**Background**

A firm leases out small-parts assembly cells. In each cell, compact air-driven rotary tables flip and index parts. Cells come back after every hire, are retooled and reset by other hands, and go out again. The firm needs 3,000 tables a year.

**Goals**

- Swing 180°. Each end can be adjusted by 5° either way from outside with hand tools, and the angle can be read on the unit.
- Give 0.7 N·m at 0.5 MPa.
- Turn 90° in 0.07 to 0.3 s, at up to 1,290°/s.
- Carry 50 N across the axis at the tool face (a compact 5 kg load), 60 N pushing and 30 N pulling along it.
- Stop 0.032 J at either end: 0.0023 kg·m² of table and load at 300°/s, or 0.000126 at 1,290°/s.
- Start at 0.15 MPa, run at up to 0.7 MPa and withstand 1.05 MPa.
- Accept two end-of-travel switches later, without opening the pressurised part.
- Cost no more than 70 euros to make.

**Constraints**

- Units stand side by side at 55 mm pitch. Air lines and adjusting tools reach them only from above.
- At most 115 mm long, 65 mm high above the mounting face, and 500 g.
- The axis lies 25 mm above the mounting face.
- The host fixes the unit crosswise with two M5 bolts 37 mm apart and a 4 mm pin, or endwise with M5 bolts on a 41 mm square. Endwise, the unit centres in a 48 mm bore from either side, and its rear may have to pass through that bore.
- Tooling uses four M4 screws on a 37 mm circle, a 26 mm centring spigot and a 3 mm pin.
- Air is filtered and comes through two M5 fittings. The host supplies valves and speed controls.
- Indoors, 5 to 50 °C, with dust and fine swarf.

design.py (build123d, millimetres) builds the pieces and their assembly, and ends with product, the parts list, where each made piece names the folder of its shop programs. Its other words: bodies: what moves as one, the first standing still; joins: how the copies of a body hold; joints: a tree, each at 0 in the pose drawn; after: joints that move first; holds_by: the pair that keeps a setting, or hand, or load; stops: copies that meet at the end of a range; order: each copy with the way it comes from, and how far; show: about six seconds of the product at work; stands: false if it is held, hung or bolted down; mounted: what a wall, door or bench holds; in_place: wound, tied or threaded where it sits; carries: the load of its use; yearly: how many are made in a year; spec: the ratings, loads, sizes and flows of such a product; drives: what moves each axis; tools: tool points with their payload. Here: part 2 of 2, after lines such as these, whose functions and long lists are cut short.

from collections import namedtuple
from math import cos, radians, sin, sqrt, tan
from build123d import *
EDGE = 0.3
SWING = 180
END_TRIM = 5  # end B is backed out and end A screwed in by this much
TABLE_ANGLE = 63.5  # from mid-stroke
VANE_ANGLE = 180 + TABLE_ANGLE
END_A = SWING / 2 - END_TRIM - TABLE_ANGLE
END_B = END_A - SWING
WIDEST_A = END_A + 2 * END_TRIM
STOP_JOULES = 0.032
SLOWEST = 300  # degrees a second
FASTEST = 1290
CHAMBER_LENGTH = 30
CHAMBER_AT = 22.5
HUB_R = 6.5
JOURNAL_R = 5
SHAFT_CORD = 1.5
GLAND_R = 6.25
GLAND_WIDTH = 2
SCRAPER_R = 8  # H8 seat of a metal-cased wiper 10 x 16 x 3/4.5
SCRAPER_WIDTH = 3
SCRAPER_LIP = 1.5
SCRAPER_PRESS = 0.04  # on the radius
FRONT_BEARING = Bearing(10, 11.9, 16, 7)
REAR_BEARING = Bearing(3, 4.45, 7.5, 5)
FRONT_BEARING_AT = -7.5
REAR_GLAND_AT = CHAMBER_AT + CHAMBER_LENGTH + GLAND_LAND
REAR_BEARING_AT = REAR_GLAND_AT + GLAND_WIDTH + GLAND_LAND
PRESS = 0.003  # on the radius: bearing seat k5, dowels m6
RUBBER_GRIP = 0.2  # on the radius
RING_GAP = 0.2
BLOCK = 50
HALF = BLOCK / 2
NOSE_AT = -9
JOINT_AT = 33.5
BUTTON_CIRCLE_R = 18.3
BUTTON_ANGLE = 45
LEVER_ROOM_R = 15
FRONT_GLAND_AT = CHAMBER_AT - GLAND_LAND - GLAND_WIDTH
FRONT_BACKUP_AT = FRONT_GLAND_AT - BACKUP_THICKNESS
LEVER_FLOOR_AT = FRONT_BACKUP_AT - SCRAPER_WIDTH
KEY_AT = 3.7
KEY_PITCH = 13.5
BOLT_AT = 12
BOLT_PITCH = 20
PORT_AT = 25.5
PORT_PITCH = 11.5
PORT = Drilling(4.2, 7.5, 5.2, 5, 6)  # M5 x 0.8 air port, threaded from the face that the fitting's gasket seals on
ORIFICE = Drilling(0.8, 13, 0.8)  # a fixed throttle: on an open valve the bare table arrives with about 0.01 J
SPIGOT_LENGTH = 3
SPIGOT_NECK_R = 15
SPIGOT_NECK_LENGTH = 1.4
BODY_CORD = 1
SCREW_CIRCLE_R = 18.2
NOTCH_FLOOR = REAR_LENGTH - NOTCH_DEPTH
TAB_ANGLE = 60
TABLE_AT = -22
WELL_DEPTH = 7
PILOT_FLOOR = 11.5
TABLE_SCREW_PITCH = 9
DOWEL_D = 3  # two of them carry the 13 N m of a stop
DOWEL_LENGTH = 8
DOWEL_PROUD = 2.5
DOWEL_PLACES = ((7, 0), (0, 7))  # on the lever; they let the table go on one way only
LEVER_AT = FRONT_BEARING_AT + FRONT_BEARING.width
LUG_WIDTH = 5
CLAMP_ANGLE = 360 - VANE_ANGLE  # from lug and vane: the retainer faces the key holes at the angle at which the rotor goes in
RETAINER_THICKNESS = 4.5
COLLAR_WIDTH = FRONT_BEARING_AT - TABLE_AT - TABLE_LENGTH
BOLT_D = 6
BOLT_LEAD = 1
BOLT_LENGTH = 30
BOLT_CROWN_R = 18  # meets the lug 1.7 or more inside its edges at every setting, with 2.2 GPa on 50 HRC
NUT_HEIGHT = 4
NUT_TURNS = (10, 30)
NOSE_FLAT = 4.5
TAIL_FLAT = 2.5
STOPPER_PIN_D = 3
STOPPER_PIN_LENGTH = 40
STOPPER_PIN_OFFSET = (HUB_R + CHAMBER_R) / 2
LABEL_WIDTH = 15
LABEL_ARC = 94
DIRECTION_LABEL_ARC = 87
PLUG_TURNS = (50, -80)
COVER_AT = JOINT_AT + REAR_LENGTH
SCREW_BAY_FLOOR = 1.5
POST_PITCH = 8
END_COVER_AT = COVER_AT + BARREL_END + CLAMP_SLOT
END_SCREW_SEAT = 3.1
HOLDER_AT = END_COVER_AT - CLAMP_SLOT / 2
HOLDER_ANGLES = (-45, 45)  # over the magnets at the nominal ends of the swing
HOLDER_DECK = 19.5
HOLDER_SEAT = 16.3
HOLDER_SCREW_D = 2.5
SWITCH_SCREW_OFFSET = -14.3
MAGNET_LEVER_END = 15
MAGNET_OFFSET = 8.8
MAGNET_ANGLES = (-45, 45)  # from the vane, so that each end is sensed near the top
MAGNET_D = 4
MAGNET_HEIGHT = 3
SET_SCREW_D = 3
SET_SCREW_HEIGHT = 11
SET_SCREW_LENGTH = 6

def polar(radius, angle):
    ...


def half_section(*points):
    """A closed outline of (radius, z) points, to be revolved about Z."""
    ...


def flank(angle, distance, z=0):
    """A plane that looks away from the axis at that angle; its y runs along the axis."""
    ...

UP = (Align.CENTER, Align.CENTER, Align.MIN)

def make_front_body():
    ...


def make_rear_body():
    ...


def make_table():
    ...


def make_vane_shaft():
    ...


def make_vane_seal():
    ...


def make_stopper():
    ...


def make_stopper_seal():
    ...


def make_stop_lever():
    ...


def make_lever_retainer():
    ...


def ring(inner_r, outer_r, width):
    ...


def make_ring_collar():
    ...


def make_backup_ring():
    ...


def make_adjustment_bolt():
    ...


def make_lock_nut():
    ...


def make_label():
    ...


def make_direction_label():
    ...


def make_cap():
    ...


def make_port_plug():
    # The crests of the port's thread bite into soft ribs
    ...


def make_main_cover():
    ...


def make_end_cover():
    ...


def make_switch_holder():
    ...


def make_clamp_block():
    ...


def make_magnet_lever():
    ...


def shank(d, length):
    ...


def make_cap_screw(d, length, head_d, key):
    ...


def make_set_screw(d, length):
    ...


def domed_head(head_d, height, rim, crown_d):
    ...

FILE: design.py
def make_button_screw(d, length, flange_d, head_d, height, key):
    with BuildPart() as screw:
        Cylinder(flange_d / 2, 0.4 * height, align=UP)
        revolve(domed_head(head_d, height, 0.4 * height, 0.5 * head_d), Axis.Z)
        revolve(shank(d, length), Axis.Z)
        with BuildSketch(Plane.XY.offset(height)):
            RegularPolygon(key / 2, 6, major_radius=False)
        extrude(amount=-0.65 * height, mode=Mode.SUBTRACT)
    return screw.part


def make_pan_screw(d, length, head_d, height):
    with BuildPart() as screw:
        revolve(domed_head(head_d, height, 0.45 * height, 0.6 * head_d), Axis.Z)
        revolve(shank(d, length), Axis.Z)
        for plane in (Plane.XZ, Plane.YZ):
            with BuildSketch(plane):
                with Locations((0, height)):
                    Trapezoid(0.55 * head_d, 0.6 * height, 60, rotation=180, align=(Align.CENTER, Align.MIN))
            extrude(amount=0.12 * d, both=True, mode=Mode.SUBTRACT)
    return screw.part


def make_pin(d, length):
    with BuildPart() as pin:
        Cylinder(d / 2, length, align=UP)
        chamfer(pin.edges().filter_by(GeomType.CIRCLE), 0.2)
    return pin.part


def make_o_ring(bore_r, cord):
    with BuildPart() as o_ring:
        Torus(bore_r + cord / 2, cord / 2)
    return o_ring.part


def make_scraper():
    lip_r, heel_r, outer_r = JOURNAL_R - RUBBER_GRIP, JOURNAL_R + EDGE, SCRAPER_R + SCRAPER_PRESS
    with BuildPart() as scraper:
        revolve(half_section((lip_r, -SCRAPER_LIP), (heel_r + EDGE, -SCRAPER_LIP), (GLAND_R, 0), (outer_r, 0), (outer_r, SCRAPER_WIDTH - EDGE),
                             (outer_r - EDGE, SCRAPER_WIDTH), (heel_r, SCRAPER_WIDTH), (heel_r, 0)), Axis.Z)
    return scraper.part


def make_inner_ring(bearing):
    return ring(bearing.bore_r, bearing.split_r, bearing.width)


def make_outer_ring(bearing):
    return ring(bearing.split_r + RING_GAP, bearing.outer_r, bearing.width)


# Places

MAIN_AXIS = Location(Plane((0, 0, HALF), x_dir=(0, 0, 1), z_dir=(1, 0, 0)))
FORWARD = Rot(180, 0, 0)
SIDES = (-1, 1)


def station(at, angle=0):
    return MAIN_AXIS * Pos(0, 0, at) * Rot(0, 0, angle)


def radial(at, angle, distance):
    return MAIN_AXIS * Location(flank(angle, distance, at))


def bolt_tip(trim):
    """The height of an adjustment bolt's crown when it stops the lug trim degrees beyond the nominal end."""
    return HALF + BOLT_PITCH / 2 * tan(radians(trim)) + (LUG_WIDTH / 2 + BOLT_CROWN_R) / cos(radians(trim)) - BOLT_CROWN_R


if __name__ == "__main__":
    shaft_o_ring = make_o_ring(JOURNAL_R, SHAFT_CORD)
    body_screw = make_cap_screw(3, 25, 5.5, 2.5)  # 4.8 of it in the front body, where the crosswise holes leave no room for a longer one
    retainer_screw = make_cap_screw(2.5, 8, 4.5, 2)
    table_screw = make_cap_screw(4, 10, 7, 3)
    button_screw = make_button_screw(3, 6, 6.9, 5.2, 1.65, 2)
    bolt = make_adjustment_bolt()
    dowel = make_pin(DOWEL_D + 2 * PRESS, DOWEL_LENGTH)
    nut = make_lock_nut()
    plug = make_port_plug()
    magnet = make_pin(MAGNET_D, MAGNET_HEIGHT)
    holder = make_switch_holder()
    clamp_block = make_clamp_block()
    cover_screw = make_pan_screw(3, 12, 5.6, 2.4)
    end_screw = make_pan_screw(2.2, 6.5, 4.2, 1.8)
    holder_screw = make_pan_screw(HOLDER_SCREW_D, 8, 5, 2.1)
    switch_screw = make_pan_screw(2.2, 4.5, 4.2, 1.8)
    chamber_middle = CHAMBER_AT + CHAMBER_LENGTH / 2
    clamp = radial(KEY_AT, VANE_ANGLE + CLAMP_ANGLE, NOSE_FLAT)

    assembly = Compound(children=[
        station(0) * make_front_body(),  # Front body-1
        station(JOINT_AT) * make_rear_body(),  # Rear body-1
        station(JOINT_AT - SPIGOT_LENGTH + SPIGOT_NECK_LENGTH / 2) * make_o_ring(SPIGOT_NECK_R, BODY_CORD),  # Body O-ring-1
        *[station(JOINT_AT + NOTCH_FLOOR) * place * body_screw for place in PolarLocations(SCREW_CIRCLE_R, 3)],  # Body screw
        station(CHAMBER_AT, VANE_ANGLE) * make_vane_shaft(),  # Vane shaft-1
        station(CHAMBER_AT, VANE_ANGLE) * make_vane_seal(),  # Vane seal-1
        station(chamber_middle) * make_stopper(),  # Stopper-1
        station(chamber_middle) * make_stopper_seal(),  # Stopper seal-1
        station(chamber_middle - STOPPER_PIN_LENGTH / 2) * Pos(STOPPER_PIN_OFFSET, 0) * make_pin(STOPPER_PIN_D + 2 * PRESS, STOPPER_PIN_LENGTH),  # Stopper pin-1
        *[station(at + GLAND_WIDTH / 2) * shaft_o_ring for at in (FRONT_GLAND_AT, REAR_GLAND_AT)],  # Shaft O-ring
        station(LEVER_FLOOR_AT) * make_scraper(),  # Scraper-1
        station(FRONT_BACKUP_AT) * make_backup_ring(),  # Backup ring-1
        station(REAR_BEARING_AT) * make_inner_ring(REAR_BEARING),  # Rear bearing inner-1
        station(REAR_BEARING_AT) * make_outer_ring(REAR_BEARING),  # Rear bearing outer-1
        station(FRONT_BEARING_AT) * make_inner_ring(FRONT_BEARING),  # Front bearing inner-1
        station(FRONT_BEARING_AT) * make_outer_ring(FRONT_BEARING),  # Front bearing outer-1
        *[station(FRONT_BEARING_AT) * place * FORWARD * button_screw for place in PolarLocations(BUTTON_CIRCLE_R, 4, BUTTON_ANGLE)],  # Button screw
        station(LEVER_AT, VANE_ANGLE) * make_stop_lever(),  # Stop lever-1
        clamp * make_lever_retainer(),  # Lever retainer-1
        *[clamp * Pos(0, 0, RETAINER_THICKNESS) * place * retainer_screw for place in GridLocations(KEY_PITCH, 0, 2, 1)],  # Retainer screw
        station(FRONT_BEARING_AT - COLLAR_WIDTH) * make_ring_collar(),  # Ring collar-1
        *[station(TABLE_AT + PILOT_FLOOR - DOWEL_PROUD, VANE_ANGLE) * Pos(*place) * dowel for place in DOWEL_PLACES],  # Table dowel
        station(TABLE_AT, TABLE_ANGLE) * make_table(),  # Table-1
        *[station(TABLE_AT + WELL_DEPTH, TABLE_ANGLE) * place * FORWARD * table_screw for place in GridLocations(TABLE_SCREW_PITCH, TABLE_SCREW_PITCH, 2, 2)],  # Table screw
        *[Pos(BOLT_AT, side * BOLT_PITCH / 2, bolt_tip(-side * END_TRIM)) * bolt for side in SIDES],  # Adjustment bolt
        *[Location((BOLT_AT, side * BOLT_PITCH / 2, BLOCK), turn) * nut for side, turn in zip(SIDES, NUT_TURNS)],  # Lock nut
        station(COVER_AT - EDGE - LABEL_WIDTH, -LABEL_ARC / 2) * make_label(),  # Label-1
        station(NOSE_AT + EDGE, -DIRECTION_LABEL_ARC / 2) * make_direction_label(),  # Direction label-1
        radial(KEY_AT, 0, HALF) * make_cap(),  # Cap-1
        *[Location((PORT_AT, side * PORT_PITCH / 2, BLOCK), turn) * plug for side, turn in zip(SIDES, PLUG_TURNS)],  # Port plug
        station(COVER_AT, VANE_ANGLE) * make_magnet_lever(),  # Magnet lever-1
        *[station(COVER_AT + MAGNET_LEVER_END - MAGNET_HEIGHT, VANE_ANGLE + angle) * Pos(MAGNET_OFFSET, 0) * magnet for angle in MAGNET_ANGLES],  # Magnet
        radial(COVER_AT + SET_SCREW_HEIGHT, TABLE_ANGLE, TAIL_FLAT + SET_SCREW_LENGTH) * make_set_screw(SET_SCREW_D, SET_SCREW_LENGTH),  # Set screw-1
        station(COVER_AT) * make_main_cover(),  # Main cover-1
        *[station(COVER_AT + SCREW_BAY_FLOOR) * place * cover_screw for place in PolarLocations(SCREW_CIRCLE_R, 3, TAB_ANGLE)],  # Cover screw
        station(END_COVER_AT) * make_end_cover(),  # End cover-1
        *[station(END_COVER_AT + END_SCREW_SEAT) * place * end_screw for place in GridLocations(0, POST_PITCH, 1, 2)],  # End cover screw
        *[station(HOLDER_AT, angle) * holder for angle in HOLDER_ANGLES],  # Switch holder
        *[station(HOLDER_AT, angle) * clamp_block for angle in HOLDER_ANGLES],  # Clamp block
        *[radial(HOLDER_AT, angle, HOLDER_SEAT) * holder_screw for angle in HOLDER_ANGLES],  # Holder screw
        *[radial(HOLDER_AT + SWITCH_SCREW_OFFSET, angle, HOLDER_DECK) * switch_screw for angle in HOLDER_ANGLES],  # Switch screw
    ])


def copies(name, count):
    return [f"{name}-{k + 1}" for k in range(count)]


def outward(angle):
    up, near = polar(1, angle)
    return [0, -near, up]


def put(names, way, travel):
    return {"put": names, "from": way, "travel": travel}


FRONT, REAR, ABOVE = [-1, 0, 0], [1, 0, 0], [0, 0, 1]
GREY = "#8c8c8a plastic"
TRIM_TURN = 360 * (bolt_tip(END_TRIM) - bolt_tip(-END_TRIM)) / BOLT_LEAD
BOLT_B, BOLT_A = ([BOLT_AT, side * BOLT_PITCH / 2, BLOCK] for side in SIDES)

product = {
    "name": "Pneumatic rotary table, size 7, 180 degrees",
    "yearly": 3000,
    "pieces": {
        # Both bodies and the table are clear anodised, with threads and bearing seats masked
        "Front body": {"folder": "front_body", "material": "aluminium 6061-T6", "finish": "aluminium",
                       "threads": [{"male": False, "d": BOLT_D, "pitch": BOLT_LEAD, "from": [HALF, side * BOLT_PITCH / 2, BOLT_AT],
                                    "to": [sqrt(LEVER_ROOM_R**2 - BOLT_PITCH**2 / 4), side * BOLT_PITCH / 2, BOLT_AT]} for side in SIDES]},
        "Rear body": {"folder": "rear_body", "material": "aluminium 6061-T6", "finish": "aluminium"},
        "Table": {"folder": "table", "material": "aluminium 6061-T6", "finish": "aluminium"},
        "Vane shaft": {"folder": "vane_shaft", "material": "stainless steel 420", "finish": "stainless steel"},
        # Vane seal, stopper seal and shaft O-rings are 60 Shore A, in lithium soap grease, so that the vane starts at 0.15 MPa
        "Vane seal": {"folder": "vane_seal", "material": "rubber NBR", "finish": "black rubber"},
        "Stopper": {"folder": "stopper", "material": "PBT-GF30", "finish": "#e6e1d2 plastic"},
        "Stopper seal": {"folder": "stopper_seal", "material": "rubber NBR", "finish": "black rubber"},
        "Stop lever": {"folder": "stop_lever", "material": "steel C45", "finish": "nickel"},
        "Lever retainer": {"folder": "lever_retainer", "material": "steel C45", "finish": "zinc steel"},
        "Ring collar": {"folder": "ring_collar", "material": "free-cutting steel 11SMnPb30", "finish": "zinc steel"},
        "Backup ring": {"folder": "backup_ring", "material": "stainless steel 304", "finish": "stainless steel"},
        "Adjustment bolt": {"folder": "adjustment_bolt", "material": "steel C45", "finish": "nickel",
                            "threads": [{"male": True, "d": BOLT_D, "pitch": BOLT_LEAD, "from": [0, 0, 0], "to": [0, 0, BOLT_LENGTH]}]},
        "Lock nut": {"folder": "lock_nut", "material": "free-cutting steel 11SMnPb30", "finish": "nickel",
                     "threads": [{"male": False, "d": BOLT_D, "pitch": BOLT_LEAD, "from": [0, 0, 0], "to": [0, 0, NUT_HEIGHT]}]},
        "Label": {"folder": "label", "material": "PET", "finish": "#dcdee2 plastic"},
        "Direction label": {"folder": "direction_label", "material": "PET", "finish": "clear"},
        "Cap": {"folder": "cap", "material": "rubber NBR", "finish": "#5c5c5c rubber"},
        "Port plug": {"folder": "port_plug", "material": "TPE", "finish": "#6f8fa3 plastic"},
        "Main cover": {"folder": "main_cover", "material": "PBT-GF30", "finish": GREY},
        "End cover": {"folder": "end_cover", "material": "PBT-GF30", "finish": GREY},
        "Switch holder": {"folder": "switch_holder", "material": "PBT-GF30", "finish": GREY},
        "Clamp block": {"folder": "clamp_block", "material": "aluminium 6063-T6", "finish": "aluminium"},
        "Magnet lever": {"folder": "magnet_lever", "material": "PBT-GF30", "finish": GREY},
        # The 6804 has non-contact seals on both sides, which its name leaves out
        "Front bearing inner": {"bought": "BEARING 6804"},
        "Front bearing outer": {"bought": "BEARING 6804"},
        "Rear bearing inner": {"bought": "BEARING 696"},
        "Rear bearing outer": {"bought": "BEARING 696"},
        "Shaft O-ring": {"bought": "ORING 10x1.5", "material": "rubber NBR"},
        "Body O-ring": {"bought": "ORING 30x1", "material": "rubber NBR"},
        "Scraper": {"bought": "metal-cased wiper 10 x 16 x 3/4.5, NBR", "material": "rubber NBR", "finish": "black rubber", "grams": 1.2},
        "Stopper pin": {"bought": "hardened dowel pin 3 m6 x 40", "material": "steel", "finish": "steel", "grams": 2.2},
        "Table dowel": {"bought": "ISO2338 3x8"},
        "Magnet": {"bought": "MAGNET 4x3"},
        # Body, retainer, table, button and set screws carry a thread-locking patch, which their names leave out
        "Body screw": {"bought": "ISO4762 M3x25", "finish": "stainless steel"},
        "Retainer screw": {"bought": "ISO4762 M2.5x8"},
        "Table screw": {"bought": "ISO4762 M4x10", "finish": "stainless steel"},
        "Button screw": {"bought": "flanged button head screw ISO 7380-2 M3 x 6", "material": "steel", "finish": "blackened steel", "grams": 0.6,
                         "threads": [{"male": True, "d": 3, "pitch": 0.5, "from": [0, 0, 0], "to": [0, 0, -6]}]},
        "Set screw": {"bought": "ISO4026 M3x6", "finish": "stainless steel"},
        "Cover screw": {"bought": "ISO7045 M3x12", "finish": "stainless steel"},
        "End cover screw": {"bought": "TAPPING 2.2x6.5", "finish": "stainless steel"},
        "Holder screw": {"bought": "ISO7045 M2.5x8", "finish": "stainless steel"},
        "Switch screw": {"bought": "TAPPING 2.2x4.5", "finish": "stainless steel"},
    },
    "bodies": {
        "housing": ["Front body-1"],
        "rotor": ["Vane shaft-1", "Vane seal-1", "Stop lever-1", "Lever retainer-1", *copies("Retainer screw", 2), "Ring collar-1", *copies("Table dowel", 2),
                  "Table-1", *copies("Table screw", 4), "Front bearing inner-1", "Rear bearing inner-1", "Magnet lever-1", *copies("Magnet", 2), "Set screw-1"],
        "bolt B": ["Adjustment bolt-1"],
        "nut B": ["Lock nut-1"],
        "bolt A": ["Adjustment bolt-2"],
        "nut A": ["Lock nut-2"],
    },
    "joins": [
        ["Vane seal-1", "Vane shaft-1", "overmould"],
        ["Lever retainer-1", "Vane shaft-1", "clamp"],
        ["Rear bearing outer-1", "Rear body-1", "press"],  # with retaining compound, as the loosest N6 pair would come free at 50 degrees C
        ["Label-1", "Rear body-1", "glue"],
        ["Direction label-1", "Front body-1", "glue"],
        ["Front bearing inner-1", "Stop lever-1", "press"],
        *[[pin, "Stop lever-1", "press"] for pin in copies("Table dowel", 2)],
        ["Stopper pin-1", "Front body-1", "press"],
        ["Scraper-1", "Front body-1", "press"],  # its steel case holds the backup ring against the O-ring's 46 N at proof pressure
        ["Cap-1", "Front body-1", "press"],
        ["Port plug-1", "Front body-1", "press"],
        ["Port plug-2", "Front body-1", "press"],
        *[[magnet, "Magnet lever-1", "glue"] for magnet in copies("Magnet", 2)],
    ],
    # Each bolt moves its end of the swing by 5 degrees either way, so the swing is set from 170 to 190
    "joints": [
        {"name": "swing", "type": "hinge", "on": "housing", "moves": "rotor", "at": [0, 0, HALF], "axis": REAR, "range": [END_B, WIDEST_A],
         "after": {"trim A": TRIM_TURN}},
        {"name": "trim A", "type": "screw", "on": "housing", "moves": "bolt A", "at": BOLT_A, "axis": ABOVE, "pitch": BOLT_LEAD, "range": [0, TRIM_TURN],
         "after": {"lock A": 90}, "holds_by": ["Lock nut-2", "Front body-1"]},
        {"name": "lock A", "type": "screw", "on": "bolt A", "moves": "nut A", "at": BOLT_A, "axis": ABOVE, "pitch": BOLT_LEAD, "range": [0, TRIM_TURN]},
        {"name": "trim B", "type": "screw", "on": "housing", "moves": "bolt B", "at": BOLT_B, "axis": ABOVE, "pitch": BOLT_LEAD, "range": [-TRIM_TURN, 0],
         "after": {"lock B": TRIM_TURN}, "holds_by": ["Lock nut-1", "Front body-1"]},
        {"name": "lock B", "type": "screw", "on": "bolt B", "moves": "nut B", "at": BOLT_B, "axis": ABOVE, "pitch": BOLT_LEAD, "range": [0, TRIM_TURN]},
    ],
    "stops": [
        {"joint": "swing", "at": END_B, "between": ["Stop lever-1", "Adjustment bolt-1"]},
        {"joint": "swing", "at": WIDEST_A, "between": ["Stop lever-1", "Adjustment bolt-2"]},
    ],
    # Supply: air at 0.15 to 0.7 MPa from the host's valve. Port A (-y) turns the table clockwise, port B back.
    # With a load on the table, a speed controller in each of the host's lines throttles the exhaust to the speed that the load's inertia allows.
    # The two shipping plugs are pulled before the hoses go on.
    # The optional end switches aren't fitted, so there is no rail, board or cable. Rated at 0.5 MPa, peak at 0.7, both less 15% for the greased seals.
    "drives": [{"joint": "swing", "by": ["Rear body-1", "Vane shaft-1"], "rated": 0.97, "peak": 1.36, "speed": FASTEST, "brake": False}],
    # The payload is the 50 N that the bearings carry across the axis; along it they take 60 N pushing and 30 N pulling.
    # It holds only within the stops' limit on inertia: 0.0023 kg m2 at the slowest speed, 0.00013 at the fastest
    "tools": [{"on": "Table-1", "at": [TABLE_AT, 0, HALF], "payload_kg": 5, "stop_joules": STOP_JOULES,
               "inertia_limits": [{"speed": speed, "kg_m2": round(2 * STOP_JOULES / radians(speed) ** 2, 6)} for speed in (SLOWEST, FASTEST)]}],
    "order": [
        {"put": ["Front body-1"]},
        put(["Shaft O-ring-1"], FRONT, 35),
        put(["Backup ring-1"], FRONT, 35),
        put(["Scraper-1"], FRONT, 35),
        put(["Stopper pin-1"], REAR, 20),
        {"group": "vane", "steps": [{"put": ["Vane shaft-1"]}, {"put": ["Vane seal-1"], "in_place": "poured"}]},
        put(["@vane"], REAR, 50),
        # The stopper's seal is a closed frame that is stretched into its groove
        {"group": "stopper", "steps": [{"put": ["Stopper-1"]}, {"put": ["Stopper seal-1"], "in_place": "opened"}]},
        put(["@stopper"], REAR, 45),
        {"group": "rear body", "steps": [
            {"put": ["Rear body-1"]},
            put(["Shaft O-ring-2"], REAR, 15),
            put(["Rear bearing inner-1", "Rear bearing outer-1"], REAR, 15),
            put(["Body O-ring-1"], FRONT, 10),
        ]},
        put(["@rear body"], REAR, 48),
        put(copies("Body screw", 3), REAR, 35),
        # The nose doesn't bottom in the lever, so the vane's end lips centre it in the chamber before it is clamped.
        # The retainer screws go in half a turn slack. They arrive straight under the key holes, and are tightened there to 0.8 N m before the cap goes on
        {"group": "lever", "steps": [
            {"put": ["Stop lever-1"]},
            put(copies("Table dowel", 2), FRONT, 10),
            put(["Front bearing inner-1", "Front bearing outer-1"], FRONT, 20),
            put(["Lever retainer-1"], ABOVE, 20),
            put(copies("Retainer screw", 2), ABOVE, 25),
        ]},
        put(["@lever"], FRONT, 30),
        put(copies("Button screw", 4), FRONT, 15),
        put(["Ring collar-1"], FRONT, 10),
        put(["Table-1"], FRONT, 15),
        put(copies("Table screw", 4), FRONT, 20),
        put(["Cap-1"], ABOVE, 10),
        put(copies("Adjustment bolt", 2), ABOVE, 30),
        put(copies("Lock nut", 2), ABOVE, 15),
        {"group": "magnet lever", "steps": [{"put": ["Magnet lever-1"]}, put(copies("Magnet", 2), REAR, 10)]},
        put(["@magnet lever"], REAR, 15),
        put(["Set screw-1"], outward(TABLE_ANGLE), 20),
        put(["Main cover-1"], REAR, 25),
        put(copies("Cover screw", 3), REAR, 45),
        # The holder screws go in loose, and are tightened once the end cover is on
        *[step for k, angle in enumerate(HOLDER_ANGLES, 1) for step in (
            {"group": f"holder {k}", "steps": [{"put": [f"Switch holder-{k}"]}, put([f"Switch screw-{k}"], outward(angle), 10),
                                               put([f"Holder screw-{k}"], outward(angle), 15), put([f"Clamp block-{k}"], outward(angle + 180), 10)]},
            put([f"@holder {k}"], REAR, 30))],
        put(["End cover-1"], REAR, 10),
        put(copies("End cover screw", 2), REAR, 10),
        put(["Label-1", "Direction label-1"], ABOVE, 10),
        put(copies("Port plug", 2), ABOVE, 10),
    ],
    "show": [
        {"move": {"swing": END_A}, "seconds": 0.5},
        {"move": {"swing": END_B}, "seconds": 1.5},
        {"move": {"swing": END_A}, "seconds": 1.5},
        {"move": {"swing": END_B}, "seconds": 0.6},
        {"move": {"swing": END_A}, "seconds": 0.6},
        {"move": {"swing": END_B}, "seconds": 0.6},
        {"move": {"swing": 0}, "seconds": 0.7},
    ],
    "carries": [{"on": ["Table-1"], "newtons": 50}],
    "stands": False,
    "mounted": ["Front body-1"],
    "spec": {
        "grams": 465,
        "size": [None, BLOCK, None],
        "mates": [["Front body-1", "M5"], ["Table-1", "PCD 37"]],
        "work": [{"drive": "swing", "by": "fluid", "out": "swing", "travel": SWING, "newtons": 700, "rated": 1140}],
        "loads": [
            {"on": "Table-1", "newtons": 50, "way": [0, 0, -1], "at": [TABLE_AT, 0, HALF]},
            {"on": "Table-1", "newtons": 60, "way": REAR},
            {"on": "Table-1", "newtons": 30, "way": FRONT},
            {"joint": "swing", "newton_metres": 1.6},
            {"in": "Rear body-1", "bar": 10.5},
        ],
        # Each port fills and vents its own side of the vane; no air passes from one port to the other
        "flows": [
            {"of": "air", "bar": 7, "in": [PORT_AT, side * PORT_PITCH / 2, BLOCK - PORT.thread_depth],
             "out": [CHAMBER_AT + CHAMBER_LENGTH / 2, side * STOPPER_PIN_OFFSET, HALF + HUB_R], "bore": ORIFICE.d} for side in SIDES
        ],
    },
}
